**Background**

We overhaul heavy plant in long halls and build our own handling equipment. Loads of up to 30 t stand on trestles astride a straight, level track, and the overhead cranes don't reach from one hall to the next. We need a battery powered rail transfer cart with a lifting deck, which drives under a load, lifts it, carries it and sets it down. Our depots will take 60 carts a year.

**Goals**

- Carry 30 t at 20 m/min.
- Pass under loads whose underside is 1,100 mm above the rail head, with at least 50 mm to spare, then lift them at least 100 mm clear. A full lift takes 75 s at most.
- Raise all four corners together, within 15 mm.
- Offer a deck of at least 6.0 x 2.6 m. Loads are centred and spread over at least 4 m of its length. Some stand on four feet of 200 x 200 mm, placed anywhere.
- Work four hours on a charge, with 20 minutes of driving and four lifts and lowerings in each hour.
- With a dead battery, let the crew tow the cart and set its load down from beside it.
- Let fitters work safely under the raised deck, and let a crane change the battery.

**Constraints**

- Track: 1,435 mm gauge, P38 rail. Its end stops stand 1,470 mm apart, 145 mm above the rail head. The cart must halt short of them from full speed, even if any one position signal fails.
- The trestles leave 3.4 m between them. Length over all: 7.8 m at most. Own mass: 10.5 t at most.
- The depots' chargers are 48 V, and their spare traction motors are 4 kW.
- Emergency stops at both ends and with the driver, who walks alongside; EN ISO 13849, PL d.
- Dusty indoor halls.

**Design reasoning**

## What 30 t asks of a cart

I allow 9 t for the cart, 4.5 t of it deck. Loaded, it weighs 39 t x 9.81 = 383 kN, or 96 kN a wheel. The lift carries 34.5 t, or 338 kN. With 1.5% rolling resistance, travel takes 5.7 kN; at 0.333 m/s that is 1.9 kW, so the 4 kW motor suits.

## Four choices that fix the layout

| Question | Taken | Rejected, and why |
|---|---|---|
| Lift | four upright cylinders outside the girders | A scissor with 3 m arms, folded to 300 mm, needs 338 / tan 5.7° = 3.4 MN from a level cylinder, and fills the battery's place |
| Level corners | gear flow divider, one section a cylinder | On a common line, the least loaded corner rises first |
| Wheels | between two bearings, inside box girders | Overhung by 150 mm, a wheel bends its axle with 14.4 kN m; between bearings, with 5.7 |
| Reduction | three spur stages | A single worm stage of about 94:1 tends to lock itself, so a dead cart couldn't be towed |

## Getting under the load, and lifting it level

The deck top travels from 987 mm above the rail to 1,272 mm, where a switch stops the pump 15 mm before the 300 mm stroke ends.

Four 125 mm bores give 49,090 mm², so the load needs 6.9 MPa. Bores of 100 mm would need 10.8, above the pack's 10 MPa relief. At 15 L/min the deck rises 5.1 mm/s.

A pilot-operated valve on each lower port holds its corner. Four guide posts take side loads off the rods. A bending deck tilts and spreads them, so each 78.5 mm post runs in an 80 mm bush only 56 mm long, and the far pair's bushes are slotted along the track.

## A deck that spans 5.6 m

Two 250 x 200 x 14 mm hollow sections run over the cylinders. The load, over 4 m, gives 147 x (2.8 - 1.0) = 265 kN m, and the deck's weight 23. With the edge channels and the 12 mm plate that is left beside the hatchway, I is about 3.1 x 10⁸ mm⁴ and the foot lies 149 mm from the neutral axis: about 138 MPa, in steel that yields at 355.

A flush 1,000 mm hatch lets the battery out. Six ribs of 140 x 12 mm stiffen it.

## A frame cut open at its wheels

Cylinders stand 500 mm beyond the axles, so each corner bends its girder with 85 kN x 0.5 m = 42 kN m just where the wheel interrupts the bottom flange. The top flange and the web left above the wheel would see some 300 MPa. A 25 mm bar, bent to a V and welded under each web, gives the section a lower flange there and brings this to about 70 MPa. It also seats the bearing housings, so load presses them home.

The cylinders hang 295 mm outside the girders' middle. That 25 kN m goes through a rib into a 400 x 80 x 8 mm cross beam: about 65 MPa beside its holes.

Welding won't hold wheel alignment, so each housing sits on two adjustable shim packs and has slotted ears.

## Force available against force needed

| Axis | Needed | Available |
|---|---|---|
| Travel | 5.7 kN x 0.2 m = 1,140 N m | 25.5 N m x 94.2 x 0.9 = 2,160 N m; 4,320 peak |
| Lift | 338 kN | 490 kN at relief |

At peak, shared equally, each wheel's coupling carries 2,160 N m and is rated for 2,800. The driven wheels need 21.6 / 191 = 0.11 of adhesion. The outer wheel bearing carries 58 kN. I estimate 26, 28 and 7 kN on the gear shafts' bearings at peak, from the output back, against static ratings of 80, 63 and 11.

The 40 N m motor brake gives 40 x 94.2 / 0.2 = 18.8 kN, or 0.48 m/s². With 0.3 s of delay the cart stops in about 0.22 m.

## How sixty carts a year are made

This volume pays for patterns, but not for dies.

| Pieces | Material | Process, and what it asks |
|---|---|---|
| Webs, flanges, ribs, deck plates | S235 | laser; long plates spliced |
| Cross beams, shelves, battery tray | S235 | laser and press brake; even thickness, open bends |
| Wheel seats | S235 | bent bar, milled while loose, since the frame is too large to mill |
| Deck beams | S355 | sawn hollow section |
| Wheels | 42CrMo4 | sand cast, machined, hardened, bore ground; draft and machining stock |
| Bearing housings | ductile iron | sand cast, milled, bore ground |
| Gear case | cast iron | sand cast; halves reamed together for dowels |
| Axles | 42CrMo4 | turned, ground |
| Gears | 16MnCr5 | turned, hobbed, case-hardened |
| Guide posts, bushes | 42CrMo4, phosphor bronze | turned; posts hardened and chromed |
| Control box | DC01 | laser, press brake, powder coat |

Motor with brake, couplings, bearings, cylinders, power pack, divider, valves, cells, buffers, switches and radio are bought.

## Energy, leads and hoses

Twenty-four 2 V, 300 Ah cells give 48 V. Four hours take 133 Ah for driving at 100 A, 33 for the pump (16 x 93 s at 80 A) and some 16 for controls: 182 Ah. If every load is lowered for travel and raised again, the pump takes its 33 twice: 215 Ah.

The cables to battery, pump and motor run in three 60 mm conduits through the cross beams, and those to the far end's switches and lamp in two more. Main hoses bend at 140 mm radius; those to the cylinders lie in hooks along the girders. No cable crosses to the deck.

## Stopping short of the track's end

Sensors slow the cart 2,000 mm before the buffers touch, and stop it at 500 mm. A separate limit switch cuts in at 350 mm. If the slow signal fails, it stops from full speed with about 280 mm left; if the stop signal fails, from half speed with about 270.

Trestles stand 200 mm from the long sides, and someone caught there can't reach a button at the ends. So each side has its own. On the girder it would lie some 460 mm inside the deck's edge; an arm brings it to 33 mm, 608 mm above the rail. From a deck end it is still up to 4.3 m away, so each side also needs a pull cord or a pressure-sensitive edge.

## Building and servicing it

1. Weld the girders and join them; weld in the wheel seats last, then paint.
2. Fit reducer, motor and wheel units; shim the wheels true.
3. Fit hydraulics, control box, cables and hoses.
4. Crane the deck on, bolt the rods, then centre the loose guide sleeves on their posts and bolt them.
5. Lower the battery through the hatchway; test.

For service, a steel prop goes round each rod from beside the cart. A cylinder then slides out sideways, with the deck on the other three props and a stand under the open corner, toward which it could otherwise tip.

A threaded rod through the left girder releases the brake for towing. That takes a rigid bar, since a released cart can't brake itself: to stop 39 t at 0.5 m/s², the bar must hold 19.5 kN. In the middle of an end plate this would raise some 290 MPa, in steel that yields at 235, so each plate has its tow eye opposite a girder's web. A hand pump works the deck: lowering 172 mm takes 5.0 L, or 200 strokes of 25 cm³. A load that was lowered for travel must first be pumped up to its trestles' height: 113 mm and 14 of sag take 6.2 L, or 250 strokes.

## Verdict on the brief

| Target | Verdict |
|---|---|
| 30 t | met by calculation: deck beams at 138 of 355 MPa, lift at 338 of 490 kN; load test to follow |
| 20 m/min | met with the deck lowered: 20.0; the controls halve the speed while it is raised, so the driver must lower the load again once past its trestles, and raise it before the next, which it would strike |
| 50 mm under the load, 100 mm lift clear | met: 113, and 158 after about 14 mm of sag |
| 75 s | met: 56 s |
| Corners within 15 mm | to be tested |
| Deck 6.0 x 2.6 m | met: 7.0 x 3.0 |
| Four feet anywhere | missed: a foot over 3 t must stand on the hatch, or over a beam or joist. Closer joists and ribs must bear 7.5 t anywhere; their pitch has to be worked out, and their mass counts toward the 10.5 t |
| Four hours | met by calculation: 182 Ah, or 215 if every load is lowered for travel, of the 240 (80% of 300) that lead cells should give; to be tested |
| Towing and setting down without power | met, but lowering is slow: brake and deck work by hand, and each end plate has a tow eye for a rigid bar |
| Safe service, battery by crane | props fitted, to be load tested; battery by crane met: its 823 x 790 mm tray passes a clear 950 x 840 |
| Gauge, rail and end stops | met: flanges 1,424 mm apart leave 11 of play, 100 mm treads cover the 68 mm rail head, and buffers sit 1,470 apart, 145 above it |
| Halt with one signal failed | met by calculation, with about 270 mm left at worst; to be tested |
| 3.4 m, 7.8 m | met: 3.0 and 7.04 |
| 10.5 t | about 9.5 t from the drawn volumes, which adds 1% to the total I reckoned with; closer joists, ribs and larger buffers must fit into the last 1 t; to be weighed |
| 48 V, 4 kW | met in voltage and power; the depots must still tell us whether their spare motors fit our flange and 22 mm shaft end, and their chargers suit gel cells |
| Emergency stops | fitted at both ends, on both sides and on the transmitter, but not yet within reach all along the sides; PL d to be validated |
| Dust | sealed bearings and gasketed box; to be tested |

I accept one weak spot: tank and reducer have no hatch above them, and are filled with the deck propped. Another stays open: the limit switch's lever hangs to 15 mm above the rail, where debris could break it unnoticed. It needs a guard, and a check before each shift.

One more could hurt someone. The two buffers take an estimated 0.8 kJ, while the loaded cart has 2.2 kJ at full speed, so they protect only at half speed. Larger ones must take 1.1 kJ each; their force on frame, guide posts and end stops has to be worked out.

The model that follows has neither these larger buffers nor the closer joists and ribs under the deck, nor the sides' cords or edges, nor the lever's guard; all hold up its release.

design.py (build123d, millimetres) builds the pieces and their assembly, and ends with product, the parts list, where each made piece names the folder of its shop programs. Its other words: bodies: what moves as one, the first standing still; joins: how the copies of a body hold; joints: a tree, each at 0 in the pose drawn; stops: copies that meet at the end of a range; couples: gears, screws, belts and cables; rolls: how it runs on the floor; cables: drawn only; order: each copy with the way it comes from, and how far; show: about six seconds of the product at work; along: threaded on before the wire is fixed; carries: the load of its use; yearly: how many are made in a year; spec: the ratings, loads, sizes and flows of such a product; drives: what moves each axis; tools: tool points with their payload; tolerances: datums, sizes and fits that matter, by piece. Part 1 of 5:

FILE: design.py
"""Battery powered rail transfer cart, 30 t, with a hydraulic lifting deck. X runs across, Y along the track, Z up."""
import math
from collections import defaultdict

from build123d import *


# ---------------------------------------------------------------- track and running gear
GAUGE, FLANGE_PLAY = 1435, 11  # standard gauge, P38 rail
WHEEL_D, TREAD_W, WHEEL_FLANGE = 400, 100, 25
AXLE_Y = 2300
AXLE_Z = WHEEL_D / 2 + WHEEL_FLANGE  # off the track the cart stands on its flanges
WHEEL_X = (GAUGE - FLANGE_PLAY) / 2  # the flange's face: zero of every piece on the axle
HUB_D, HUB_IN, HUB_OUT, RIM_BORE = 160, -15, 90, 330
DISC_IN, DISC_OUT, DISH_SLOPE, DISH_R = 0, 45, 5, 12
DISC_PCD, DISC_HOLE = 245, 25  # for slings and the puller
TREAD_ROOT_R, TREAD_EDGE = 4, 4
WHEEL_SEAT, WHEEL_PRESS, WHEEL_KEY = 110, 0.09, (28, 16, 90, 10)  # DIN 6885: width, height, length, depth in the shaft
WHEEL_BEARING = (100, 180, 46)  # 22220
HOUSING_BORE = WHEEL_BEARING[1] + 0.04  # G7
HOUSING_X = (600, 850)
INNER_Z, OUTER_Z = (x - WHEEL_X for x in HOUSING_X)
HOUSING_W, HOUSING_R, HOUSING_CORNER, HOUSING_DRAFT = 60, 121, 70, 1.5
SEAT, EAR_T, EAR_END, EAR_BOLT, EAR_FLAT = 125, 35, 185, 150, 115  # from the axle's centre
# The welded frame holds each wheel seat to 3 mm in height and along the track. The two shim packs of a housing stand square to each other and are
# set between 0.5 and 9.5 in steps of 0.1, to a level and a taut wire, until all four wheels bear and run true within 0.6 mrad.
SHIM_T, SHIM_L = 5, 240
EAR_SLIDE = 9  # the ears are slotted, since each pack moves the housing along the other face
V_FACE = SEAT + SHIM_T
NIPPLE_FLAT, CAP_FACE_R = 116, 128
CLAMP_D, HOUSING_CLAMPS = 9, ((107, -105), (98, 98), (-105, 107))  # screws through these hold a casting on the mill
CAST_STOCK = 3
CAP_D, CAP_T, CAP_PCD, CAP_SPIGOT, CAP_BORE, CAP_FLOOR = 232, 14, 207, 6.9, 160, 6
WHEEL_SEAL, SLEEVE_L, SLEEVE_PRESS = (120, 150, 12), 25, 0.04  # DIN 3760
KEEPER_D, KEEPER_T, KEEPER_SCREW, KEEPER_THREAD = 120, 10, 28, (24, 31)
BEARING_FIT, COUPLING_FIT, CENTRE_D = 0.02, 0.05, 8  # m6 on the journals, r6 in the couplings
COUPLING_BORE, COUPLING_SEAT, COUPLING_KEY = 60, 110, (18, 11, 90, 7)  # DIN 6885
COUPLING_FROM, COUPLING_TO, AXLE_NECK = 135, 495, 80
WHEEL_KEY_Z = (HUB_IN + HUB_OUT) / 2 - 1
AXLE_KEY_Z = COUPLING_TO - COUPLING_SEAT / 2 - WHEEL_X

# ---------------------------------------------------------------- reducer and motor
STAGES = ((3, 17, 82), (2.5, 17, 83), (2, 22, 88))  # module, pinion, wheel, from the axle to the motor
BACKLASH = 0.1  # taken off each gear's teeth
SHAFT_X = [sum(m * (a + b) / 2 for m, a, b in STAGES[:k]) for k in range(4)]  # output, second, first, motor
RATIO = math.prod(b / a for _, a, b in STAGES)
GEAR_BEARINGS = ((65, 100, 18), (35, 80, 21), (30, 62, 16))  # NJ 1013, NJ 307 E, 6206; at peak torque they carry 26, 28 and 7 kN, against C0 of 80, 63 and 11
BEARING_Z, SPACER_L, END_FLOAT = 68, 5, 0.2
GEAR_PRESS = (0.07, 0.05, 0.04)
JOURNAL_FITS = (0.02, 0.015, 0.015)  # m5 on the shafts; the case is bored to size, J7, so that its halves draw off
GEAR_SEATS = (70, 42, 35, 22)
GEAR_KEYS = ((20, 12, 56, 7.5), (12, 8, 45, 5), (10, 8, 56, 5), (6, 6, 28, 3.5))  # DIN 6885
GEAR_TEETH_Z = ((-2, 58), (-52, -10), (28, 56), (26, 60))
GEAR_HUB_Z = ((-2, 63), (-63, -10), (-6, 63), (26, 60))
GEAR_HUB_D = (100, 66, 56)
PINION_Z = (None, (-10, 62), (-56, -6))  # on the second and the first shaft
SHOULDER_D = (75, 43, 36)
OUTPUT_SEAL = (65, 85, 10)  # DIN 3760
CASE_R, CASE_DEPTH, CASE_WALL, CASE_ROOF, CASE_DRAFT = (132, 100), 65, 8, 10, 2  # the room round the output and the motor shaft
CASE_FLANGE, CASE_FLANGE_T, CASE_BOLT_LINE, CASE_KEEL = 39, 20, 25, 150
KEEL_SCREW_X, KEEL_SCREW_IN = (-52, 115), 9  # under the oil sump
BOSS_R, BOSS_Z, BOSS_DRAFT = (66, 55, 46, 88), (116, 102, 102, 102), 5
RELIEF_STEP, RELIEF_DEPTH, THROAT_D, SEAL_FLOOR = 12, 3, 72, 95
CASE_EARS, CASE_EAR_W, CASE_EAR_TOP, CASE_EAR_BOLT, CASE_EAR_PITCH = (40, 300), 110, 250, 222, 56
PLUGS, PLUG_BOSS_R, PLUG_Z = ((95, -90), (215, 62), (0, 106)), 16, 86  # filler, oil level and drain
SPOT_D, EAR_SPOT_D, SPOT_Z, DOWEL_D, DOWEL_L = 18, 42, 18, 10, 30
MOTOR_FLANGE_D, MOTOR_FLANGE_T, MOTOR_PCD, MOTOR_SPIGOT = 170, 14, 140, 90  # flange and shaft end as ordered from the motor's maker
MOTOR_D, MOTOR_NECK, MOTOR_L, MOTOR_BOX_Z = 190, 62, 290, 160  # short enough to be drawn off beside the girder
MOTOR_NM, MOTOR_RPM, GEAR_EFFICIENCY, CURRENT_LIMIT = 25.5, 1500, 0.9, 2
BRAKE_LEVER_Z, BRAKE_LEVER_L = 20, 235  # the hand release, from the motor's tail and from its axis
WASHER_D, WASHER_T = 32, 4

# ---------------------------------------------------------------- chassis
FRAME_L, FRAME_W, FRAME_BOTTOM, FRAME_TOP = 6880, 1780, 75, 580
END_T, NOTCH_TOP, NOTCH_KNEE, NOTCH_W, NOTCH_FOOT_W = 15, 405, 350, 640, 1050
BUFFER_X, BUFFER_Z, BUFFER_D, BUFFER_L = 735, 170, 80, 80
BUFFER_STUD, BACKING_H, BACKING_T = 35, 100, 20
TOW_EYE, TOW_HOLE, TOW_Z = (70, 120, 20), 32, 350  # for a 30 mm pin; it ends short of the buffers' faces
GIRDER_W, FLANGE_T, WEB_T, LIP = 330, 15, 10, 15
GIRDER_X, GIRDER_END = (FRAME_W - GIRDER_W) / 2, FRAME_L / 2 - END_T
WEB_OUT, WEB_IN = FRAME_W / 2 - LIP, FRAME_W / 2 - GIRDER_W + LIP  # the webs' open faces
WEB_LOW, WEB_HIGH = FRAME_BOTTOM + FLANGE_T, FRAME_TOP - FLANGE_T
WEB_SPLICE = 1500  # plates are spliced to suit the laser's table
WHEEL_GAP = 310
SEAT_T, SEAT_W, SEAT_R, SEAT_LEG = 25, 70, 40, 345
SEAT_MITRE = SEAT_LEG - V_FACE - (AXLE_Z - WEB_LOW) * math.sqrt(2)  # the seat's feet stand on the bottom flanges, and lead their force over the wheel
SEAT_BAR = 30  # each seat is milled from this to SEAT_T before it is welded in
SEAT_OFFSET = 5  # the seat is flush with the flange's edge
PIN_Y, PIN_Z, PIN_D, PIN_HEAD_D, PIN_HEAD_T, PIN_OUT = 1380, 520, 50, 76, 14, 55
WELD_PLAY = 0.3  # pins and tubes lie on the foot of holes so much larger in radius
HOSE_Y, HOSE_Z, HOSE_TUBE = -1400, 145, (70, 4)
HOOK_Y, HOOK_Z, HIGH_HOOK_Y, HIGH_HOOK_Z = (-1860, -880, 280, 1200, 1860), 105, 2190, 460
HOOK_W, HOOK_T, HOOK_R, HOOK_OUT, HOOK_H = 50, 5, 5, 55, 100
HOOK_BACK = 40  # the leg that is welded to the web
CHANNEL_T, CHANNEL_R = 8, 12  # all pressed channels
BEAM_Y, BEAM_H, BEAM_FLANGE, BEAM_TOP = (315, 1650, 2850), 400, 80, 560
RIB_Y, SNIPE = (330, 1650, 2660, BEAM_Y[2] + CHANNEL_T / 2), 25  # the last rib carries the bracket's moment on into the outer cross beam's web
BEAM_SCREW_X, BEAM_SCREW_IN = 350, 50
CONDUIT_X, CONDUIT_Z, CONDUIT, CONDUIT_PROUD = (330, 490), 400, (60, 3), 20
MOTOR_CONDUIT_END, SIGNAL_CONDUIT_END, LAMP_CONDUIT_L = -2200, 2450, 60
COVER_T, COVER_GAP, LEDGE_W, LEDGE_T, LEDGE_SCREW = 4, 3, 45, 10, 30
BEARER_T, BEARER_LOW, BEARER_HIGH = 20, 405, 540
SHELF_Y, SHELF_Z, SHELF_W, SHELF_H = 3235, 400, 220, 60
TRAY_Y, TRAY_W, TRAY_H = -1320, 600, 60
# The brake's release rod runs out through the left girder. Twenty turns of its knob draw the lever 25 mm with 250 N, and the thread keeps it there; drawn at rest
RELEASE_X, RELEASE_Y, RELEASE_Z = BOSS_Z[3] + MOTOR_L + BRAKE_LEVER_Z, SHAFT_X[3] - AXLE_Y, AXLE_Z + BRAKE_LEVER_L
RELEASE_D, RELEASE_L, RELEASE_TUBE, RELEASE_OUT = 10, 1550, (22, 4), 1100
KNOB_D, KNOB_H, KNOB_FREE = 63, 35, 5  # parked against the rod's end nut, the knob stands free of the sleeve
CLEVIS_W, CLEVIS_L, CLEVIS_THREAD = 20, 40, 18  # DIN 71752 G 10 x 20
SLEEVE_PROUD = 8  # tubes stand out of the webs by so much, for their seams

# ---------------------------------------------------------------- lift
LIFT_X, LIFT_Y, STROKE, RAISED = 1020, 2800, 300, 100  # as drawn the deck stands RAISED above its lowest
BRACKET_L, BRACKET_OUT, BRACKET_TOP, BRACKET_BOTTOM = 320, 1170, 665, 130
BRACKET_T, BRACKET_TOP_T, BRACKET_CUT = 15, 20, (65, 85)
BORE, ROD_D, BARREL_D, BARREL_L, BARREL_BASE, PISTON_L = 125, 80, 152, 500, 35, 70
HEAD_D, HEAD_T, HEAD_PCD, GLAND_D, GLAND_H = 250, 30, 210, 130, 20
PORT_Z, PORT_OUT, PORT_D, PORT_THREAD, PORT_PITCH = (210, 610), 105, 40, 21, 1.814  # G1/2
VALVE_L, ELBOW_OUT, ELBOW_LEG, HOSE_D = 45, 32, 75, 18
PILOT_Z, PILOT_OUT, PILOT_HOSE_D = 22, 28, 10  # SAE 100R7 3/16, which may be bent to R20
RELIEF_MPA = 10
SET_PLAY, SET_HOLE = 3, 22  # cylinders and guides are set to the deck by so much each way, then bolted
PAD_W, PAD_T, PAD_PCD, FOOT_D, FOOT_T = 200, 25, 155, 190, 20
POST_X, POST_Y, POST_D, POST_PLAY, POST_L = 350, 875, 80, 1.5, 400
# A shim pack under each bolt of a socket, 0.5 to 3.5 in steps of 0.1, sets its post plumb on the raw pad within 1 mrad: a pair drifts 0.6 over the stroke, in 3 of play.
POST_SHIM, POST_SHIM_T, POST_BLEND = 50, 2, 8
# Under its rated load the deck sags 14, tilts each post by 4 mrad and spreads the posts by 5.2; with that load on a length of 1500, by 6.3.
BUSH_FLOAT, BUSH_LEAD = 12, 3  # the far bushes' slot, and how far its middle lies beyond the post: 9 outward, 3 inward
SPIGOT_L, SPIGOT_PRESS, SOCKET_H, SOCKET_D = 80, 0.08, 100, 112  # two posts bear the deck's share of the buffers' 84 kN
GUIDE_D, GUIDE_H, GUIDE_BORE, GUIDE_PILOT = 116, 80, 100, (110, 6)
BUSH_L, BUSH_COLLAR, BUSH_PRESS = 56, (110, 6), 0.09  # short, so that a post may lean 25 mrad
GREASE_Z, GREASE_GROOVE, GREASE_HOLE = -22, (84, 6), 5  # from the collar's underside
GUIDE_BEAM_W, GUIDE_BEAM_H = 260, 100
FLAG_W, FLAG_T, FLAG_L = 70, 8, 600
SWITCH_L, SWITCH_W, SWITCH_PITCH, SWITCH_GAP = 60, 40, 28, 8
FLAG_COVERS, FLAG_CLEARS = 30, 15  # at the pistons' stops the flag covers so much of the lower switch's face, or stands so far above the upper one's
SWITCH_SET, NUT_PLATE = 15, (44, 16, 5)  # a lift switch slides so far up or down in its slots
LIFT_BAR, LIFT_BAR_TOP, TRAVEL_BAR, TRAVEL_X, TRAVEL_Z = (80, 385, 5), 550, (60, 175, 8), 200, 110
LIMIT_Y, LIMIT_Z, LIMIT_PAD = -3030, 148, (70, 100, 20)  # the final limit switch, inside the left girder; only its lever hangs below the frame
LIMIT, LIMIT_HOLES, LIMIT_HEAD, LIMIT_LEVER, LIMIT_ROLLER = (40, 76, 32), (15, 30), 30, 45, 19  # EN 50041
PACK_Y, PACK_FEET, DIVIDER_Y, DIVIDER_FEET = -1190, (330, 130), -1480, (165, 35)  # half pitches of the feet
DIVIDER_PORTS, DIVIDER_ROW, DIVIDER_H = (-105, -35, 35, 105), 24, 125
INLET_X, INLET_Y, INLET_H = 18, 70, 70  # the divider's two common ports
LOWERING_VALVE, LOWERING_SCREW, LOWERING_THREAD = (110, 36, 40), 45, 14
HOSE_R, FERRULE_L = 140, 45  # EN 853 1SN 3/8 may be bent to R130 at its inside; this is the radius of every bend's middle line
HOSE_LANE, HOSE_SWEEP = 10, 340  # half the pitch of two hoses side by side; how far from the web the tangents of their turn out of the sleeve meet
HAND_PUMP_Y, HAND_PUMP_Z, HAND_PUMP_FEET, PUMP_PAD = -1040, 360, (70, 55), (200, 170, 12)  # on the left girder
# The hand pump's hoses, as diameter, bend radius and height over the girder: two pressure lines, and a suction line of SAE 100R6 3/8, which may be bent to R75
HAND_HOSES, NIPPLE_WALL = ((PILOT_HOSE_D, 50, 20), (PILOT_HOSE_D, 50, 34), (16, 85, 60)), 3
# A service prop goes round each rod, between gland and thrust pad, which stand 310 apart at the upper switch.
PROP_H, PROP_W, PROP_LEG = 295, ROD_D + 6 + 2 * CHANNEL_T, 120
PROP_PIN_D, PROP_PIN_L, PROP_HOLE, PROP_PIN_IN, PROP_PIN_DOWN = 12, 110, 13, 20, 40  # from the legs' tips and from the top
HANDLE_D, HANDLE_L, HANDLE_OUT, HANDLE_R = 16, 150, 90, 30
PROP_Y, PROP_LUG, PROP_LUG_Z, PROP_LUG_PITCH = (-525, -175, 175, 525), (45, 50, 10), 510, 70  # the props hang on the left girder

# ---------------------------------------------------------------- deck
DECK_L, DECK_W, DECK_T, DECK_TOP, DECK_LIP, DECK_PLATES = 7000, 3000, 12, 1112, 15, 4
GRID_H, EDGE_W, EDGE_T = 200, 75, 8
GRID_TOP = DECK_TOP - DECK_T
GRID_BOTTOM = GRID_TOP - GRID_H
EDGE_X, EDGE_Y = DECK_W / 2 - DECK_LIP, DECK_L / 2 - DECK_LIP
MAIN_BEAM, CROSS_BOX = (250, 14, 28), (200, 8, 16)  # width, wall, corner radius; the deck's foot bears 214 MPa at 1.5 times the rated load
MAIN_L = 6000  # one stock length, with a stub butt-welded on beyond each cylinder
STUB_L, CROSS_L = EDGE_Y - EDGE_W - EDGE_T - MAIN_L / 2, 2 * LIFT_X - MAIN_BEAM[0]
GRID_Y = [k * POST_Y for k in range(-3, 4)]
GUSSET, GUSSET_X = (160, 120, 12), (CROSS_L + MAIN_BEAM[2]) / 2  # under each end of a post beam
DECK_RIB_T, RIB_TONGUE = 10, 170  # the tongue enters a rolled UPN 200, which is 172 high inside at its web
HATCH, HATCH_GAP, HATCH_R, HATCH_LAND, HATCH_SCREW = 1000, 3, 20, 50, (440, 478)  # flush, over the battery
# A foot of 7.5 t on 200 x 200 puts 51 kN on one hatch rib at most: 136 MPa and 0.4 of sag.
HATCH_RIB, HATCH_RIBS, HATCH_RIB_PITCH, HATCH_EYE_Y = (890, 140, 12), 6, 160, 380
HATCH_LEDGE, TRIMMER_X = (860, 30, 30), 475
HATCH_JOIST_Y = HATCH / 2 - HATCH_LAND
EYE_PAD, EYE_PAD_T = (80, 100), 40
EYE_X, EYE_Y = EDGE_X - EDGE_W - EYE_PAD[0] / 2, 2 * POST_Y - (DECK_RIB_T + EYE_PAD[1]) / 2

# ---------------------------------------------------------------- battery and electrics
CELL, CELL_GAP, CELL_ROWS, CELL_FILES = (198, 101, 343), 1, 4, 6  # DIN traction cell, five plates
POLE_X, POLE_D, POLE_H, POLE_THREAD, FUSE_H = 55, 24, 24, 18, 30
CRATE_T, CRATE_R, CRATE_FLOOR, CRATE_END_H, CRATE_LAND, LID_T = 5, 6, 100, 350, 8, 3
CRATE_X, CRATE_Y = (CELL_ROWS * (CELL[0] + CELL_GAP) + CELL_GAP) / 2, (CELL_FILES * (CELL[1] + CELL_GAP) + CELL_GAP) / 2
CRATE_L = 2 * (CRATE_X + CRATE_T + CRATE_LAND)
CRATE_EAR, CRATE_HOOK_D, DRAIN_D = 90, 40, 20
LID_W, LID_RIM, LID_R, LID_GRIP, LID_GRIP_UP = 890, 70, 4, (120, 30), 40
BATTERY_PLUG, BATTERY_PLUG_UP = (150, 70, 45), 295
BOX_W, BOX_H, BOX_DEEP, BOX_T, BOX_R, BOX_LIP, BOX_BACK = 600, 300, 243, 2, 2, 28, -3125
DOOR_RIM, DOOR_PLAY, DOOR_SCREWS = 18, 2, (270, 134)
GASKET_T, GASKET_GAP, GASKET_W, GASKET_GRIP = 2.5, 1.6, 12, 0.5  # free, and squeezed to the washers that lie in it
BUTTON_X, STOP_Y, KEY_Y, CHARGE_Y, PANEL_HOLE = 150, 42, -14, -80, 22.3  # IEC 60947 22 mm mounting
VENT_AT, LARGE_HOLE = (120, 200), 32.3
AERIAL_AT = (205, -80)  # in the right side, as depth and height, open to the notch
MAIN_SWITCH_AT, PENDANT_AT = (195, -80), (195, -15)  # in the left side
DOOR_PLUG_AT, DOOR_SOCKET, DOOR_PLUG, DOOR_SOCKET_SCREW = (219, 45), (70, 32, 30), (66, 28, 40), 24  # inside the left side, just behind the door
DOOR_LOOP, DOOR_LOOP_PITCH, DOOR_PIN_PITCH = (215, 82), 9, 12  # where the innermost lead of the door's loop turns back
HANGER_X, HANGER_Y, CLINCH_HOLE = 250, 55, 8.7
PANEL, PANEL_T, PANEL_Y, STANDOFF_L, PANEL_SCREWS = (570, 196), 5, 22, 12, (274, 87)
PANEL_Z = STANDOFF_L + PANEL_T
ENTRY, ENTRY_Y, ENTRY_T, ENTRY_WINDOW, ENTRY_SCREW = (540, 44), -112, 12, (480, 24), 258
ENTRY_CABLES = (7, 12, 12, 12, 12, 7, 6, 12, 12, 8, 7, 6, 6, 9, 6, 6)  # diameters, from left to right
ENTRY_X = [30 * (k - (len(ENTRY_CABLES) - 1) / 2) for k in range(len(ENTRY_CABLES))]
# Units on the panel: middle, size, and terminals on the top face
UNITS = {
    "Charge fuse": ((-246, 48), (34, 100, 45), ((0, 35), (0, -35))),
    "Main fuse": ((-204, 48), (34, 100, 45), ((0, 35), (0, -35))),
    "Control fuse": ((-168, 48), (22, 100, 45), ((0, 35), (0, -35))),
    "Pump contactor": ((-122, 48), (56, 84, 85), ((-14, -28), (14, 28), (14, -28))),
    "Line contactor": ((-54, 48), (56, 84, 85), ((-14, -28), (14, 28), (14, -28))),
    "Motor controller": ((60, 48), (150, 104, 65), ((-55, -36), (-20, -36), (20, -36), (55, -36), (10, 32), (50, 32))),
    "Converter": ((173, 48), (54, 100, 42), ((0, 35), (0, -35))),
    "Radio receiver": ((236, 48), (52, 100, 45), ((0, -35), (0, 35))),
    "Relay module": ((-165, -48), (170, 44, 50), tuple((24 * k, 0) for k in range(-3, 4))),
    "Safety relay": ((0, -48), (90, 44, 70), tuple((x, 0) for x in (-30, -10, 10, 30))),
    "Terminal strip": ((165, -48), (170, 44, 40), tuple((18 * k, 0) for k in range(-4, 5))),
}
UNIT_FOOT, UNIT_FOOT_T, TERMINAL_H = 14, 5, 10
LAMP_X, FAR_LAMP_X, LAMP_SCREW, LAMP_HOLE, CABLE_GLAND = 395, 150, 72, 28, (24, 26)
LAMP_Z, LAMP_BRACKET = 275, (265, 180)  # the near lamp hangs low, so that it shows in the notch beside the box
STATION_AT, STATION, STATION_SCREW, STATION_PAD = (-770, 3340), (120, 130, 120), 72, (200, 150, 10)  # on the far left corner, its button 630 above the rail
STOP_X, SIDE_STOP_Y, STOP_Z, STOP_ARM = 1365, 780, FRAME_TOP - 12, (550, 80, 15)  # one more station on each long side, its button 33 inside the deck's edge
TRANSMITTER, HOLDER_Y, HOLDER_Z, HOLDER_H, HOLDER_WALL = (66, 190, 42), 1040, 360, 80, 4  # the radio transmitter is kept on the left girder

PITCH = {5: 0.8, 6: 1, 8: 1.25, 10: 1.5, 12: 1.75, 16: 2, 20: 2.5, 24: 3}
TAP_DRILL = {5: 4.2, 6: 5, 8: 6.8, 10: 8.5, 12: 10.2, 16: 14, 20: 17.5, 24: 21}
CLEAR = {5: 5.5, 6: 6.6, 8: 9, 10: 11, 12: 13.5, 16: 17.5, 20: 22}
FOOT = (Align.CENTER, Align.CENTER, Align.MIN)
HUNG = (Align.CENTER, Align.CENTER, Align.MAX)


# ================================================================ sketch helpers
def chamfered(points):
    """A closed row of points; a third number cuts that corner off by so much."""
    out = []
    for before, here, after in zip([points[-1], *points], points, [*points[1:], points[0]]):
        if len(here) == 2:
            out.append(tuple(here))
            continue
        for other in (before, after):
            share = here[2] / math.dist(here[:2], other[:2])
            out.append(tuple(a + (b - a) * share for a, b in zip(here[:2], other[:2])))
    return out


def outline(points, plane=Plane.XY):
    with BuildSketch(plane) as sketch:
        with BuildLine():
            Polyline(*chamfered(points), close=True)
        make_face()
    return sketch.sketch


def profile(points):
    """Half the section of a round piece, as (radius, z)."""
    return outline(points, Plane.XZ)


def ring(bore, outside, low, high, edge=0):
    corners = [(bore / 2, low), (outside / 2, low), (outside / 2, high), (bore / 2, high)]
    return [(*corner, edge) if edge and corner[0] else corner for corner in corners]


def strip(line, thickness, radius):
    """The section of a bent plate across X, from its middle line as (y, z) and its inside radius."""
    with BuildSketch(Plane.YZ) as sketch:
        with BuildLine():
            FilletPolyline(*line, radius=radius + thickness / 2)
        trace(line_width=thickness)
    return sketch.sketch


def channel_line(width, height, t=CHANNEL_T):
    y = (width - t) / 2
    return [(-y, height), (-y, t / 2), (y, t / 2), (y, height)]


def corners(x, y, middle=(0, 0)):
    return [(middle[0] + i * x, middle[1] + j * y) for i in (-1, 1) for j in (-1, 1)]


def circle_of(pcd, count, start):
    return [(pcd / 2 * math.cos(a), pcd / 2 * math.sin(a)) for a in (math.radians(start + 360 * k / count) for k in range(count))]


def blind_hole(size, thread, depth):
    """A tapped hole down from z = 0, with the tap drill's point."""
    core = TAP_DRILL[size] / 2
    with BuildPart() as hole:
        revolve(profile([(0, 0), (size / 2, 0), (size / 2, -thread), (core, -thread), (core, -depth), (0, -depth - 0.6 * core)]))
    return hole.part


def key_seat(shaft_d, key, z):
    """The slot of a round-ended key, on the +X side of a shaft along Z."""
    width, _, length, depth = key
    with BuildSketch(Plane.YZ.offset(shaft_d / 2 - depth)) as sketch:
        with Locations((0, z)):
            SlotOverall(length, width, rotation=90)
    return sketch.sketch


def keyway_top(bore, key):
    return bore / 2 + key[1] - key[3] + 0.4


def keyway(bore, key):
    top = keyway_top(bore, key)
    return outline([(0, -key[0] / 2), (top, -key[0] / 2), (top, key[0] / 2), (0, key[0] / 2)])


def teeth(module, count, z):
    """Involute teeth of 20 degrees, the first one on +X."""
    pitch, angle = module * count / 2, math.radians(20)
    base, tip, root = pitch * math.cos(angle), pitch + module, pitch - 1.25 * module
    involute = lambda r: math.tan(a := math.acos(min(base / r, 1))) - a
    half = lambda r: (math.pi * module / 2 - BACKLASH) / (2 * pitch) + involute(pitch) - involute(r)
    at = lambda r, a: (r * math.cos(a), r * math.sin(a))
    start, step = max(base, root), 2 * math.pi / count
    flank = [start + (tip - start) * share for share in (0, 0.45, 1)]
    with BuildSketch(Plane.XY.offset(z)) as sketch:
        with BuildLine() as tooth:
            for hand in (-1, 1):
                ThreePointArc(*[at(r, hand * half(r)) for r in flank])
                if start > root:
                    Line(at(root, hand * half(start)), at(start, hand * half(start)))
            ThreePointArc(at(tip, -half(tip)), at(tip, 0), at(tip, half(tip)))
            ThreePointArc(at(root, half(start)), at(root, step / 2), at(root, step - half(start)))
        make_face([edge.rotate(Axis.Z, 360 * k / count) for k in range(count) for edge in tooth.edges()])
    return sketch.sketch


# ================================================================ chassis
def flat_bar(width, length, thickness):
    with BuildPart() as bar:
        with BuildSketch():
            Rectangle(width, length)
        extrude(amount=thickness)
    return bar.part


def make_top_flange():
    return flat_bar(GIRDER_END, GIRDER_W, FLANGE_T)


def make_middle_flange():
    return flat_bar(2 * (AXLE_Y - WHEEL_GAP), GIRDER_W, FLANGE_T)


def make_end_flange():
    return flat_bar(GIRDER_END - AXLE_Y - WHEEL_GAP, GIRDER_W, FLANGE_T)


def make_middle_web():
    with BuildPart() as web:
        with BuildSketch():
            Rectangle(2 * WEB_SPLICE, WEB_HIGH - WEB_LOW, align=(Align.CENTER, Align.MIN))
            with Locations((-PIN_Y, PIN_Z + WELD_PLAY - WEB_LOW), (PIN_Y, PIN_Z + WELD_PLAY - WEB_LOW)):
                Circle(PIN_D / 2 + WELD_PLAY, mode=Mode.SUBTRACT)
            with Locations((HOSE_Y, HOSE_Z + WELD_PLAY - WEB_LOW)):
                Circle(HOSE_TUBE[0] / 2 + WELD_PLAY, mode=Mode.SUBTRACT)
        extrude(amount=WEB_T)
    return web.part


def make_end_web():
    """Zero on the axle; the inverted V takes the wheel seat."""
    apex, low, high = (V_FACE + SEAT_T) * math.sqrt(2), WEB_LOW - AXLE_Z, WEB_HIGH - AXLE_Z
    near, far = WEB_SPLICE - AXLE_Y, GIRDER_END - AXLE_Y
    with BuildPart() as web:
        with BuildSketch() as plate:
            add(outline([(near, low), (low - apex, low), (0, apex), (apex - low, low), (far, low), (far, high), (near, high)]))
            fillet(plate.vertices().sort_by_distance((0, apex))[0], SEAT_R + SEAT_T)
        extrude(amount=WEB_T)
    return web.part


def make_release_web():
    """An end web of the left girder, with the hole for the release rod's sleeve"""
    with BuildPart() as web:
        add(make_end_web())
        with Locations((-SHAFT_X[3], BRAKE_LEVER_L + WELD_PLAY)):
            Hole(RELEASE_TUBE[0] / 2 + WELD_PLAY)
    return web.part


def make_girder_rib():
    """The snipes clear the web seams and vent the girder"""
    with BuildPart() as rib:
        with BuildSketch() as plate:
            Rectangle(WEB_OUT - WEB_IN - 2 * WEB_T, WEB_HIGH - WEB_LOW)
            chamfer(plate.vertices(), SNIPE)
        extrude(amount=WEB_T)
    return rib.part


SEAT_LINE = [(SEAT_T / 2, SEAT_LEG + V_FACE + SEAT_T), (SEAT_T / 2, SEAT_T / 2), (SEAT_LEG + V_FACE + SEAT_T, SEAT_T / 2)]
SEAT_BOLT = V_FACE + SEAT_T + EAR_BOLT
SEAT_CLAMPS = [at for s in (130, 430) for at in ((s, SEAT_T / 2), (SEAT_T / 2, s))]  # screws through these hold it on the mill, and a pair on its welding jig


def make_wheel_seat():
    """Zero on the outer corner of the V."""
    with BuildPart() as seat:
        extrude(strip(SEAT_LINE, SEAT_T, SEAT_R), SEAT_W / 2, both=True)
        chamfer(seat.edges().filter_by(Axis.X).sort_by(Axis((0, 0, 0), (0, 1, 1)))[-2:], SEAT_MITRE)
        with Locations((SEAT_OFFSET, SEAT_BOLT, SEAT_T), Plane.XZ.offset(-SEAT_T) * Pos(SEAT_OFFSET, SEAT_BOLT)):
            Cylinder(10, 2 * SEAT_T, mode=Mode.SUBTRACT)
        with Locations(*[Plane.YZ * Pos(at) for at in SEAT_CLAMPS]):
            Cylinder(CLAMP_D / 2, SEAT_W, mode=Mode.SUBTRACT)
    return seat.part


def make_end_plate():
    half, top, knee, notch = FRAME_W / 2, FRAME_TOP - FRAME_BOTTOM, NOTCH_KNEE - FRAME_BOTTOM, NOTCH_TOP - FRAME_BOTTOM
    right = [(NOTCH_W / 2, notch), (NOTCH_W / 2, knee), (NOTCH_FOOT_W / 2, 0), (half, 0), (half, top)]
    with BuildPart() as plate:
        extrude(outline(right + [(-x, y) for x, y in reversed(right)]), END_T, dir=(0, 0, 1))
        with Locations(*[(x, BUFFER_Z - FRAME_BOTTOM) for x in (-BUFFER_X, BUFFER_X)]):
            Hole(SET_HOLE / 2)
    return plate.part


def make_tow_eye():
    """Zero on the end plate; stands opposite a girder's inner web, which takes the pull"""
    out, height, thickness = TOW_EYE
    with BuildPart() as eye:
        extrude(outline([(0, -height / 2), (out, -height / 2, 20), (out, height / 2, 20), (0, height / 2)]), thickness, dir=(0, 0, 1))
        with Locations((out / 2, 0)):
            Hole(TOW_HOLE / 2)
    return eye.part


def make_buffer_backing():
    """Leads a buffer's blow into both webs, and takes its stud"""
    with BuildPart() as bar:
        Box(WEB_OUT - WEB_IN - 2 * WEB_T, BACKING_H, BACKING_T, align=FOOT)
        with Locations((BUFFER_X - GIRDER_X, 0)):
            Hole(8)
    return bar.part


def channel(width, height, holes=()):
    """A pressed channel that reaches from girder to girder; holes are (x, y, diameter) in its web."""
    with BuildPart() as part:
        extrude(strip(channel_line(width, height), CHANNEL_T, CHANNEL_R), WEB_IN, both=True)
        for x, y, d in holes:
            with Locations((x, y)):
                Hole(d / 2)
    return part.part


def make_cross_beam():
    """Four conduit holes in the web, two M8 in the top flange"""
    with BuildPart() as beam:
        add(channel(BEAM_H, BEAM_FLANGE, [(side * x, CONDUIT_Z + WELD_PLAY - BEAM_TOP + BEAM_H / 2, CONDUIT[0] + 2 * WELD_PLAY) for side in (-1, 1) for x in CONDUIT_X]))
        with Locations(*[Plane.XZ.offset(-BEAM_H / 2) * Pos(x, BEAM_SCREW_IN) for x in (-BEAM_SCREW_X, BEAM_SCREW_X)]):
            Cylinder(4, 2 * CHANNEL_T, mode=Mode.SUBTRACT)
    return beam.part


def make_guide_beam():
    """Carries two guide sleeves"""
    bolts = [(x + u, v, SET_HOLE) for x in (-POST_X, POST_X) for u, v in circle_of(PAD_PCD, 4, 45)]
    return channel(GUIDE_BEAM_W, GUIDE_BEAM_H, bolts + [(x, 0, GUIDE_PILOT[0] + 2 * SET_PLAY) for x in (-POST_X, POST_X)])


def hung_holes(x, pitch):
    return [(x, 0, LAMP_HOLE), (x - pitch, 0, 6), (x + pitch, 0, 6)]


def make_box_shelf():
    """The control box hangs under it"""
    return channel(SHELF_W, SHELF_H, [(x, y, CLEAR[6]) for x, y in corners(HANGER_X, HANGER_Y)])


def make_lamp_shelf():
    """The far lamp hangs under it"""
    return channel(SHELF_W, SHELF_H, hung_holes(FAR_LAMP_X, LAMP_SCREW))


def holed_plate(size, holes):
    """Width, length and thickness; holes are (x, y, diameter)."""
    with BuildPart() as plate:
        Box(*size, align=FOOT)
        for x, y, d in holes:
            with Locations((x, y)):
                Hole(d / 2)
    return plate.part


LAMP_BRACKET_X = WEB_IN - LAMP_BRACKET[0] / 2


def make_lamp_bracket():
    """Stands off the right girder; the near lamp hangs under it"""
    return holed_plate((*LAMP_BRACKET, CHANNEL_T), hung_holes(LAMP_X - LAMP_BRACKET_X, LAMP_SCREW))


def make_station_pad():
    """Tapped for a stop station, or for the transmitter's holder"""
    return holed_plate(STATION_PAD, [(side * STATION_SCREW, 0, 6) for side in (-1, 1)])


def make_stop_arm():
    """Holds a side's stop station out to where a hand reaches it"""
    return flat_bar(*STOP_ARM)


def make_pump_pad():
    """Tapped for the hand pump"""
    return holed_plate(PUMP_PAD, [(x, y, 8) for x, y in corners(*HAND_PUMP_FEET)])


def make_limit_switch_pad():
    """Tapped for the final limit switch"""
    return holed_plate(LIMIT_PAD, [(x, y, 5) for x, y in corners(*LIMIT_HOLES)])


PROP_PLAY = (PROP_HOLE - PROP_PIN_D) / 2


def make_prop_lug():
    """A pair takes the pin of a prop that is not in use"""
    return holed_plate(PROP_LUG, [(PROP_PIN_IN - PROP_LUG[0] / 2, 0, PROP_HOLE)])


PROP_PIN_AT = Pos(PROP_H / 2 - PROP_PIN_DOWN, 0, PROP_LEG - PROP_PIN_IN) * Rot(90, 0, 0)


def make_service_prop():
    """Pushed round a rod from beside the cart, and pinned behind it. The cylinder's own head bears it, so a powered lowering loads no beam"""
    with BuildPart() as prop:
        extrude(strip(channel_line(PROP_W, PROP_LEG), CHANNEL_T, CHANNEL_R), PROP_H / 2, both=True)
        with Locations(PROP_PIN_AT):
            Cylinder(PROP_HOLE / 2, PROP_W, mode=Mode.SUBTRACT)
    return prop.part


def make_prop_handle():
    """Keeps the hand away from the rod"""
    half = HANDLE_L / 2
    with BuildPart() as handle:
        with BuildLine(Plane.XZ):
            FilletPolyline((-half, 0), (-half, HANDLE_OUT), (half, HANDLE_OUT), (half, 0), radius=HANDLE_R)
        with BuildSketch():
            with Locations((-half, 0)):
                Circle(HANDLE_D / 2)
        sweep()
    return handle.part


def make_pump_tray():
    """Tapped for the power pack and the flow divider"""
    return channel(TRAY_W, TRAY_H, [(x, y, 8) for x, y in corners(*PACK_FEET, (0, PACK_Y - TRAY_Y)) + corners(*DIVIDER_FEET, (0, DIVIDER_Y - TRAY_Y))])


CASE_EAR_HOLES = [(x + side * CASE_EAR_PITCH / 2, CASE_EAR_BOLT) for x in CASE_EARS for side in (-1, 1)]


def make_reducer_bearer():
    """Zero on the driven axle; the brake's release rod passes through it"""
    near, far, low, high = AXLE_Y - BEAM_Y[2], AXLE_Y - BEAM_Y[1], BEARER_LOW - AXLE_Z, BEARER_HIGH - AXLE_Z
    with BuildPart() as bearer:
        extrude(outline([(near, low), (far, low), (far, high), (near, high)]), BEARER_T)
        with Locations(*CASE_EAR_HOLES):
            Hole(10 + SET_PLAY)
        with Locations((SHAFT_X[3], BRAKE_LEVER_L)):
            Hole(SET_HOLE / 2)
    return bearer.part


def make_bracket_cheek():
    """Zero on the web, at the foot; the step passes the girder's top flange."""
    out, top, under, over = BRACKET_OUT - WEB_OUT, BRACKET_TOP - BRACKET_TOP_T - BRACKET_BOTTOM, WEB_HIGH - BRACKET_BOTTOM, FRAME_TOP - BRACKET_BOTTOM
    with BuildPart() as cheek:
        extrude(outline([(0, 0), (out - BRACKET_CUT[0], 0), (out, BRACKET_CUT[1]), (out, top), (LIP, top), (LIP, over), (LIP, under), (0, under - LIP)]), BRACKET_T)
    return cheek.part


HEAD_BOLTS = circle_of(HEAD_PCD, 6, 30)


def make_bracket_top():
    """Zero on the cylinder, which slides out through the slot while the deck stays on."""
    with BuildPart() as top:
        with BuildSketch():
            with Locations(((WEB_OUT + BRACKET_OUT) / 2 - LIFT_X, 0)):
                Rectangle(BRACKET_OUT - WEB_OUT, BRACKET_L)
            with Locations((BRACKET_L / 2, 0)):
                SlotCenterToCenter(BRACKET_L, BARREL_D + 2 * SET_PLAY, mode=Mode.SUBTRACT)
        extrude(amount=BRACKET_TOP_T)
        with Locations(*[(x, y) for x, y in HEAD_BOLTS if x < 1]):
            Hole(SET_HOLE / 2)
    return top.part


def make_bracket_gate():
    """Closes the slot, and hangs on the two outer head bolts"""
    with BuildPart() as gate:
        with BuildSketch():
            with Locations((BRACKET_OUT - LIFT_X, 0)):
                Rectangle(BRACKET_OUT - LIFT_X - BARREL_D / 4, BARREL_D, align=(Align.MAX, Align.CENTER))
            Circle(BARREL_D / 2 + SET_PLAY, mode=Mode.SUBTRACT)
        extrude(amount=BRACKET_TOP_T)
        with Locations(*[(x, y) for x, y in HEAD_BOLTS if x > 1]):
            Hole(CLEAR[16] / 2)
    return gate.part


def make_bracket_back():
    return flat_bar(BRACKET_L, BRACKET_TOP - BRACKET_TOP_T - FRAME_TOP, LIP)


def make_bracket_floor():
    return flat_bar(BRACKET_OUT - BRACKET_CUT[0] - WEB_OUT, BRACKET_L - 2 * BRACKET_T, BRACKET_T)


HOOK_LINE = [(HOOK_T / 2, HOOK_BACK), (HOOK_T / 2, HOOK_T / 2), (HOOK_OUT - HOOK_T / 2, HOOK_T / 2), (HOOK_OUT - HOOK_T / 2, HOOK_H)]


def make_hose_hook():
    with BuildPart() as hook:
        extrude(strip(HOOK_LINE, HOOK_T, HOOK_R), HOOK_W / 2, both=True)
    return hook.part


PIN_PROFILE = [(0, WEB_IN - WEB_OUT - 8), (PIN_D / 2, WEB_IN - WEB_OUT - 8, 2), (PIN_D / 2, PIN_OUT - PIN_HEAD_T), (PIN_HEAD_D / 2, PIN_OUT - PIN_HEAD_T, 2), (PIN_HEAD_D / 2, PIN_OUT, 3), (0, PIN_OUT)]


def make_lifting_pin():
    """Runs through both webs; zero on the outer one."""
    with BuildPart() as pin:
        revolve(profile(PIN_PROFILE))
    return pin.part


def tube(size, length):
    with BuildPart() as part:
        with BuildSketch():
            Circle(size[0] / 2)
            Circle(size[0] / 2 - size[1], mode=Mode.SUBTRACT)
        extrude(amount=length)
    return part.part


CONDUIT_START = -BEAM_Y[2] - CONDUIT_PROUD
CONDUITS = {  # x, and the y where it starts and ends
    "Battery conduit": (-CONDUIT_X[1], CONDUIT_START, CONDUIT_PROUD - BEAM_Y[0]),
    "Pump conduit": (-CONDUIT_X[0], CONDUIT_START, CONDUIT_PROUD - BEAM_Y[1]),
    "Motor conduit": (CONDUIT_X[0], CONDUIT_START, MOTOR_CONDUIT_END),
    "Signal conduit": (CONDUIT_X[1], CONDUIT_START, SIGNAL_CONDUIT_END),
    "Lamp conduit": (-CONDUIT_X[1], -CONDUIT_START - LAMP_CONDUIT_L, -CONDUIT_START),
}
HOSE_TUBE_L, RELEASE_TUBE_L = WEB_OUT - WEB_IN + 2 * SLEEVE_PROUD, RELEASE_OUT - WEB_IN + SLEEVE_PROUD


def conduit(name):
    _, first, last = CONDUITS[name]
    return tube(CONDUIT, last - first)


def make_battery_conduit():
    return conduit("Battery conduit")


def make_pump_conduit():
    return conduit("Pump conduit")


def make_motor_conduit():
    return conduit("Motor conduit")


def make_signal_conduit():
    return conduit("Signal conduit")


def make_lamp_conduit():
    return conduit("Lamp conduit")


def make_hose_sleeve():
    return tube(HOSE_TUBE, HOSE_TUBE_L)


def make_release_sleeve():
    """Leads the release rod through the girder, and bears its knob"""
    return tube(RELEASE_TUBE, RELEASE_TUBE_L)


COVER_W = 2 * (WEB_IN - LIP - COVER_GAP)
COVER_SCREWS = [(x, y) for x in (-BEAM_SCREW_X, BEAM_SCREW_X) for y in (BEAM_SCREW_IN, GIRDER_END - LEDGE_SCREW - BEAM_Y[2])]


def make_cover_ledge():
    with BuildPart() as ledge:
        Box(COVER_W - 40, LEDGE_W, LEDGE_T, align=(Align.CENTER, Align.MAX, Align.MIN))
        with Locations((-BEAM_SCREW_X, -LEDGE_SCREW), (BEAM_SCREW_X, -LEDGE_SCREW)):
            Hole(4)
    return ledge.part


def make_end_cover():
    with BuildPart() as cover:
        with BuildSketch():
            RectangleRounded(COVER_W, GIRDER_END - COVER_GAP - BEAM_Y[2], 6, align=(Align.CENTER, Align.MIN))
        extrude(amount=COVER_T)
        with Locations(*COVER_SCREWS):
            Hole(5)
    return cover.part


# The flag hangs under the last joist, beside the far cylinders, where the loaded deck sags only 1.5.
LIFT_SWITCH_X, FLAG_Y = WEB_IN - LIFT_BAR[0] + SWITCH_L / 2, GRID_Y[-1]
FLAG_X = WEB_IN - LIFT_BAR[0] - SWITCH_GAP - FLAG_T
LIFT_SWITCH_Z = [GRID_BOTTOM - FLAG_L - RAISED - SWITCH_W / 2 + z for z in (FLAG_COVERS, STROKE - FLAG_CLEARS)]
TRAVEL_BAR_TOP = TRAVEL_Z - SWITCH_L / 2 + TRAVEL_BAR[1]
SWITCH_SCREWS = [(-SWITCH_PITCH / 2, 0), (SWITCH_PITCH / 2, 0)]

def make_lift_switch_bar():
    """Hangs from y = 0; each switch is set in a pair of slots"""
    with BuildPart() as bar:
        with BuildSketch():
            Rectangle(*LIFT_BAR[:2], align=(Align.CENTER, Align.MAX))
            with Locations(*[((SWITCH_L - LIFT_BAR[0]) / 2 + x, z - LIFT_BAR_TOP) for z in LIFT_SWITCH_Z for x, _ in SWITCH_SCREWS]):
                SlotCenterToCenter(2 * SWITCH_SET, CLEAR[5], rotation=90, mode=Mode.SUBTRACT)
        extrude(amount=LIFT_BAR[2])
    return bar.part


def make_nut_plate():
    """Clamps a lift switch on its bar"""
    return holed_plate(NUT_PLATE, [(x, y, 5) for x, y in SWITCH_SCREWS])


def make_travel_switch_bar():
    """Hangs from y = 0"""
    with BuildPart() as bar:
        Box(*TRAVEL_BAR, align=(Align.CENTER, Align.MAX, Align.MIN))
        with Locations(*[(0, TRAVEL_Z - TRAVEL_BAR_TOP + x) for x, _ in SWITCH_SCREWS]):
            Hole(2.5)
    return bar.part


# ================================================================ running gear
def wheel_dishes():
    """The cast hollows on both sides of the disc"""
    hub, rim = HUB_D / 2, RIM_BORE / 2
    with BuildSketch(Plane.XZ) as sketch:
        for floor, face in ((DISC_IN, -WHEEL_FLANGE - 2 * CAST_STOCK), (DISC_OUT, TREAD_W + 2 * CAST_STOCK)):
            with BuildSketch(mode=Mode.PRIVATE) as dish:
                add(outline([(hub, face), (hub + DISH_SLOPE, floor), (rim - DISH_SLOPE, floor), (rim, face)]))
                fillet(dish.vertices().filter_by_position(Axis.Y, floor - 1, floor + 1), DISH_R)
            add(dish.sketch)
    return sketch.sketch


def make_wheel():
    """Single-flanged crane wheel"""
    bore, tread, middle = WHEEL_SEAT / 2, WHEEL_D / 2, (HUB_D + RIM_BORE) / 4
    with BuildPart() as wheel:
        revolve(profile([(bore, HUB_IN, 2), (middle, HUB_IN), (middle, -WHEEL_FLANGE), (AXLE_Z, -WHEEL_FLANGE, TREAD_EDGE), (AXLE_Z, 0, TREAD_EDGE), (tread, 0),
                         (tread, TREAD_W, TREAD_EDGE), (middle, TREAD_W), (middle, HUB_OUT), (bore, HUB_OUT, 2)]))
        fillet([e for e in wheel.edges().filter_by(GeomType.CIRCLE).filter_by_position(Axis.Z, -1, 1) if abs(e.radius - tread) < 1], TREAD_ROOT_R)
        revolve(wheel_dishes(), mode=Mode.SUBTRACT)
        with PolarLocations(DISC_PCD / 2, 6, 30):
            Hole(DISC_HOLE / 2)
        extrude(keyway(WHEEL_SEAT, WHEEL_KEY), TREAD_W, both=True, mode=Mode.SUBTRACT)
    return wheel.part


JOURNAL_OUT, JOURNAL_IN = OUTER_Z + WHEEL_BEARING[2] / 2, INNER_Z - WHEEL_BEARING[2] / 2
KEEPER_SCREWS = [(0, -KEEPER_SCREW), (0, KEEPER_SCREW)]


def axle_ends(driven):
    """The end faces that take a keeper plate, each with its Z pointing away from the axle."""
    return [Pos(0, 0, JOURNAL_OUT - 1)] + [Pos(0, 0, JOURNAL_IN + 1) * Rot(180, 0, 0)] * (not driven)


def axle_profile(driven):
    journal, seat, collar, stub = (WHEEL_BEARING[0] + BEARING_FIT) / 2, (WHEEL_SEAT + WHEEL_PRESS) / 2, WHEEL_SEAL[0] / 2, (COUPLING_BORE + COUPLING_FIT) / 2
    end, shoulder, neck = JOURNAL_IN + (-SLEEVE_L - 3 if driven else 1), JOURNAL_IN + WHEEL_BEARING[2], COUPLING_TO - WHEEL_X
    tail = [(0, neck - COUPLING_SEAT), (stub, neck - COUPLING_SEAT, 1.5), (stub, neck), (AXLE_NECK / 2, neck, 1), (AXLE_NECK / 2, end)] if driven else [(0, end)]
    return tail + [(journal, end, 1.5), (journal, shoulder), (collar, shoulder, 1.5), (collar, HUB_IN, 0.5), (seat, HUB_IN), (seat, HUB_OUT - 2, 1.5), (journal, HUB_OUT - 2),
                   (journal, JOURNAL_OUT - 1, 1.5), (0, JOURNAL_OUT - 1)]


def centre_holes(points):
    """DIN 332 centres in both ends of a shaft, as cones."""
    with BuildPart() as cones:
        for z, way in ((points[0][1], 1), (points[-1][1], -1)):
            revolve(profile([(0, z), (CENTRE_D / 2, z), (0, z + way * CENTRE_D / 2 * math.sqrt(3))]))
    return cones.part


def axle(driven):
    """A stub axle"""
    with BuildPart() as shaft:
        revolve(profile(axle_profile(driven)))
        with Locations(*[end * Pos(at) for end in axle_ends(driven) for at in KEEPER_SCREWS]):
            add(blind_hole(12, *KEEPER_THREAD), mode=Mode.SUBTRACT)
        add(centre_holes(axle_profile(driven)), mode=Mode.SUBTRACT)
        extrude(key_seat(WHEEL_SEAT, WHEEL_KEY, WHEEL_KEY_Z), WHEEL_KEY[1], mode=Mode.SUBTRACT)
        if driven:
            extrude(key_seat(COUPLING_BORE, COUPLING_KEY, AXLE_KEY_Z), COUPLING_KEY[1], mode=Mode.SUBTRACT)
    return shaft.part


def make_drive_axle():
    return axle(True)


def make_idle_axle():
    return axle(False)


def housing_casting():
    """The corner housing as it leaves the sand, its two seat faces toward +X and +Y."""
    face, inner, half = SEAT + CAST_STOCK + 1, SEAT - EAR_T - CAST_STOCK - 1, HOUSING_W / 2 + CAST_STOCK
    with BuildPart() as casting:
        with BuildSketch(Plane.XY.offset(-half)) as plan:
            add(outline([(face, face), (-EAR_END, face), (-EAR_END, inner), (0, inner), (inner, 0), (inner, -EAR_END), (face, -EAR_END)]))
            Circle(HOUSING_R)
            fillet(plan.vertices().sort_by_distance((face, face))[0], HOUSING_CORNER)
            fillet([v for v in plan.vertices() if min(v.X, v.Y) < -inner / 2 and max(v.X, v.Y) > inner / 2], 8)
            Circle(WHEEL_BEARING[1] / 2 - CAST_STOCK - 2, mode=Mode.SUBTRACT)
        extrude(amount=2 * half, taper=HOUSING_DRAFT)
    return casting.part


CAP_SCREWS = circle_of(CAP_PCD, 4, 0)


def make_bearing_housing():
    half, inner, far, bore = HOUSING_W / 2, SEAT - EAR_T, 2 * EAR_END, HOUSING_BORE / 2
    with BuildPart() as housing:
        add(housing_casting())
        extrude(outline([(SEAT, SEAT), (-far, SEAT), (-far, -far), (SEAT, -far)]), HOUSING_W, both=True, mode=Mode.INTERSECT)
        with Locations(Pos(0, 0, half), Pos(0, 0, -half) * Rot(180, 0, 0)):
            Cylinder(CAP_FACE_R, CAST_STOCK, align=FOOT, mode=Mode.SUBTRACT)
        with BuildSketch():
            with Locations((inner - 30, -EAR_FLAT - 50, 0)):
                RectangleRounded(60, 100, 10)
            with Locations((-EAR_FLAT - 50, inner - 30, 0)):
                RectangleRounded(100, 60, 10)
            with PolarLocations(NIPPLE_FLAT + 10, 1, 225):
                Rectangle(20, 100)
        extrude(amount=HOUSING_W, both=True, mode=Mode.SUBTRACT)
        revolve(profile([(0, -half), (bore + 1, -half), (bore, 1 - half), (bore, half - 1), (bore + 1, half), (0, half)]), mode=Mode.SUBTRACT)
        with Locations(*CAP_SCREWS):
            Hole(CLEAR[10] / 2)
        with Locations(*HOUSING_CLAMPS):
            Hole(CLAMP_D / 2)
        with BuildSketch(*EAR_PLACES):
            SlotCenterToCenter(EAR_SLIDE, CLEAR[20], rotation=90)
        extrude(amount=-EAR_T, mode=Mode.SUBTRACT)
        with Locations(NIPPLE_PLACE):
            Cylinder(5, 12, align=HUNG, mode=Mode.SUBTRACT)
            Cylinder(4.5, 30, align=HUNG, mode=Mode.SUBTRACT)
    return housing.part


EAR_PLACES = [Location(Plane((SEAT - EAR_T, -EAR_BOLT, 0), z_dir=(-1, 0, 0))), Location(Plane((-EAR_BOLT, SEAT - EAR_T, 0), z_dir=(0, -1, 0)))]
NIPPLE_PLACE = Rot(0, 0, 225) * Pos(NIPPLE_FLAT, 0, 0) * Rot(0, 90, 0)
CAP_OUTSIDE = [(CAP_BORE / 2, -CAP_SPIGOT), (WHEEL_BEARING[1] / 2 - 0.05, -CAP_SPIGOT, 1), (WHEEL_BEARING[1] / 2 - 0.05, 0), (CAP_D / 2, 0, 0.5), (CAP_D / 2, CAP_T, 1.5)]
BLIND_CAP_PROFILE = [(0, CAP_T - CAP_FLOOR), (CAP_BORE / 2, CAP_T - CAP_FLOOR), *CAP_OUTSIDE, (0, CAP_T)]
SEAL_CAP_PROFILE = [(WHEEL_SEAL[0] / 2 + 2, -3), (CAP_BORE / 2, -3), *CAP_OUTSIDE, (WHEEL_SEAL[1] / 2, CAP_T, 1), (WHEEL_SEAL[1] / 2, 0), (WHEEL_SEAL[0] / 2 + 2, 0)]


def cap(points, hole):
    with BuildPart() as part:
        revolve(profile(points))
        with Locations(*CAP_SCREWS):
            Hole(hole / 2)
    return part.part


def make_blind_cap():
    return cap(BLIND_CAP_PROFILE, CLEAR[10])


def make_seal_cap():
    """On the wheel's side, where no spanner reaches: tapped for bolts that pass through the housing"""
    return cap(SEAL_CAP_PROFILE, 10)


def make_coupling_cap():
    """Seals a driven axle where it leaves its inner housing"""
    return cap(SEAL_CAP_PROFILE, CLEAR[10])


def turned(points):
    with BuildPart() as part:
        revolve(profile(points))
    return part.part


SLEEVE_PROFILE = ring(WHEEL_BEARING[0] - SLEEVE_PRESS, WHEEL_SEAL[0], 0, SLEEVE_L, 1)


def make_seal_sleeve():
    return turned(SLEEVE_PROFILE)


COUNTERSINK = 26.9  # ISO 10642 M12


def shim(width, length, end, thickness, bolt):
    """Zero on its bolt, which lies so far from one end; the slot opens toward +X, so that it is changed with the bolt only slackened."""
    with BuildPart() as part:
        with BuildSketch():
            with Locations((0, -end)):
                Rectangle(width, length, align=(Align.CENTER, Align.MIN))
            with Locations((width / 2, 0)):
                SlotCenterToCenter(width, CLEAR[bolt], mode=Mode.SUBTRACT)
        extrude(amount=thickness)
    return part.part


def make_seat_shim():
    """A pack of up to three leaves, drawn as one"""
    return shim(HOUSING_W, SHIM_L, EAR_END - EAR_BOLT, SHIM_T, 20)


def make_keeper_plate():
    """Clamps a bearing's inner ring on the axle"""
    with BuildPart() as keeper:
        Cylinder(KEEPER_D / 2, KEEPER_T, align=FOOT)
        with Locations(*[(x, y, KEEPER_T) for x, y in KEEPER_SCREWS]):
            CounterSinkHole(CLEAR[12] / 2, COUNTERSINK / 2, counter_sink_angle=90)
    return keeper.part


# ================================================================ reducer; shafts lie along Z, the gear train along X
def case_plan(grow):
    """The room round the gears, grown all round."""
    big, small, span = CASE_R[0] + grow, CASE_R[1] + grow, SHAFT_X[3]
    sine = (big - small) / span
    cosine = math.sqrt(1 - sine**2)
    with BuildSketch() as sketch:
        with BuildLine():
            left = ThreePointArc((big * sine, big * cosine), (-big, 0), (big * sine, -big * cosine))
            right = ThreePointArc((span + small * sine, -small * cosine), (span + small, 0), (span + small * sine, small * cosine))
            Line(left @ 1, right @ 0)
            Line(right @ 1, left @ 0)
        make_face()
    return sketch.sketch


def on_bolt_line(end, angle):
    r, a = CASE_R[end] + CASE_BOLT_LINE, math.radians(angle)
    return end * SHAFT_X[3] + r * math.cos(a), r * math.sin(a)


def between(a, b, share):
    return tuple(p + (q - p) * share for p, q in zip(a, b))


CASE_BOLTS = [*(on_bolt_line(0, a) for a in (115, 182)), *((x, KEEL_SCREW_IN - CASE_KEEL) for x in KEEL_SCREW_X), *(on_bolt_line(1, a) for a in (70, 0, -70)),
              *(between(on_bolt_line(0, hand * 85), on_bolt_line(1, hand * 85), share) for hand, share in ((1, 0.25), (1, 0.65), (-1, 0.62)))]
CASE_DOWELS = [on_bolt_line(0, 145), on_bolt_line(1, -35)]
MOTOR_SCREWS = [(SHAFT_X[3] + x, y) for x, y in circle_of(MOTOR_PCD, 4, 45)]
MOTOR_THREAD = (20, 26)


def upright(points, up):
    return [(x, up * y) for x, y in points]


def case_bosses(up):
    """x, y, radius and height of each boss; up is 1 on the motor's half and -1 on the half that hangs on the bearer."""
    bosses = [(x, 0, r, z) for x, r, z in zip(SHAFT_X, BOSS_R, BOSS_Z)]
    return bosses if up > 0 else bosses[:3] + [(x, y, PLUG_BOSS_R, PLUG_Z) for x, y in PLUGS]


def case_room():
    with BuildPart() as room:
        with BuildSketch(Plane.XY.offset(-CAST_STOCK)):
            add(case_plan(0))
        extrude(amount=CASE_DEPTH + CAST_STOCK, taper=CASE_DRAFT)
        fillet(room.edges().group_by(Axis.Z)[-1], 4)
    return room.part
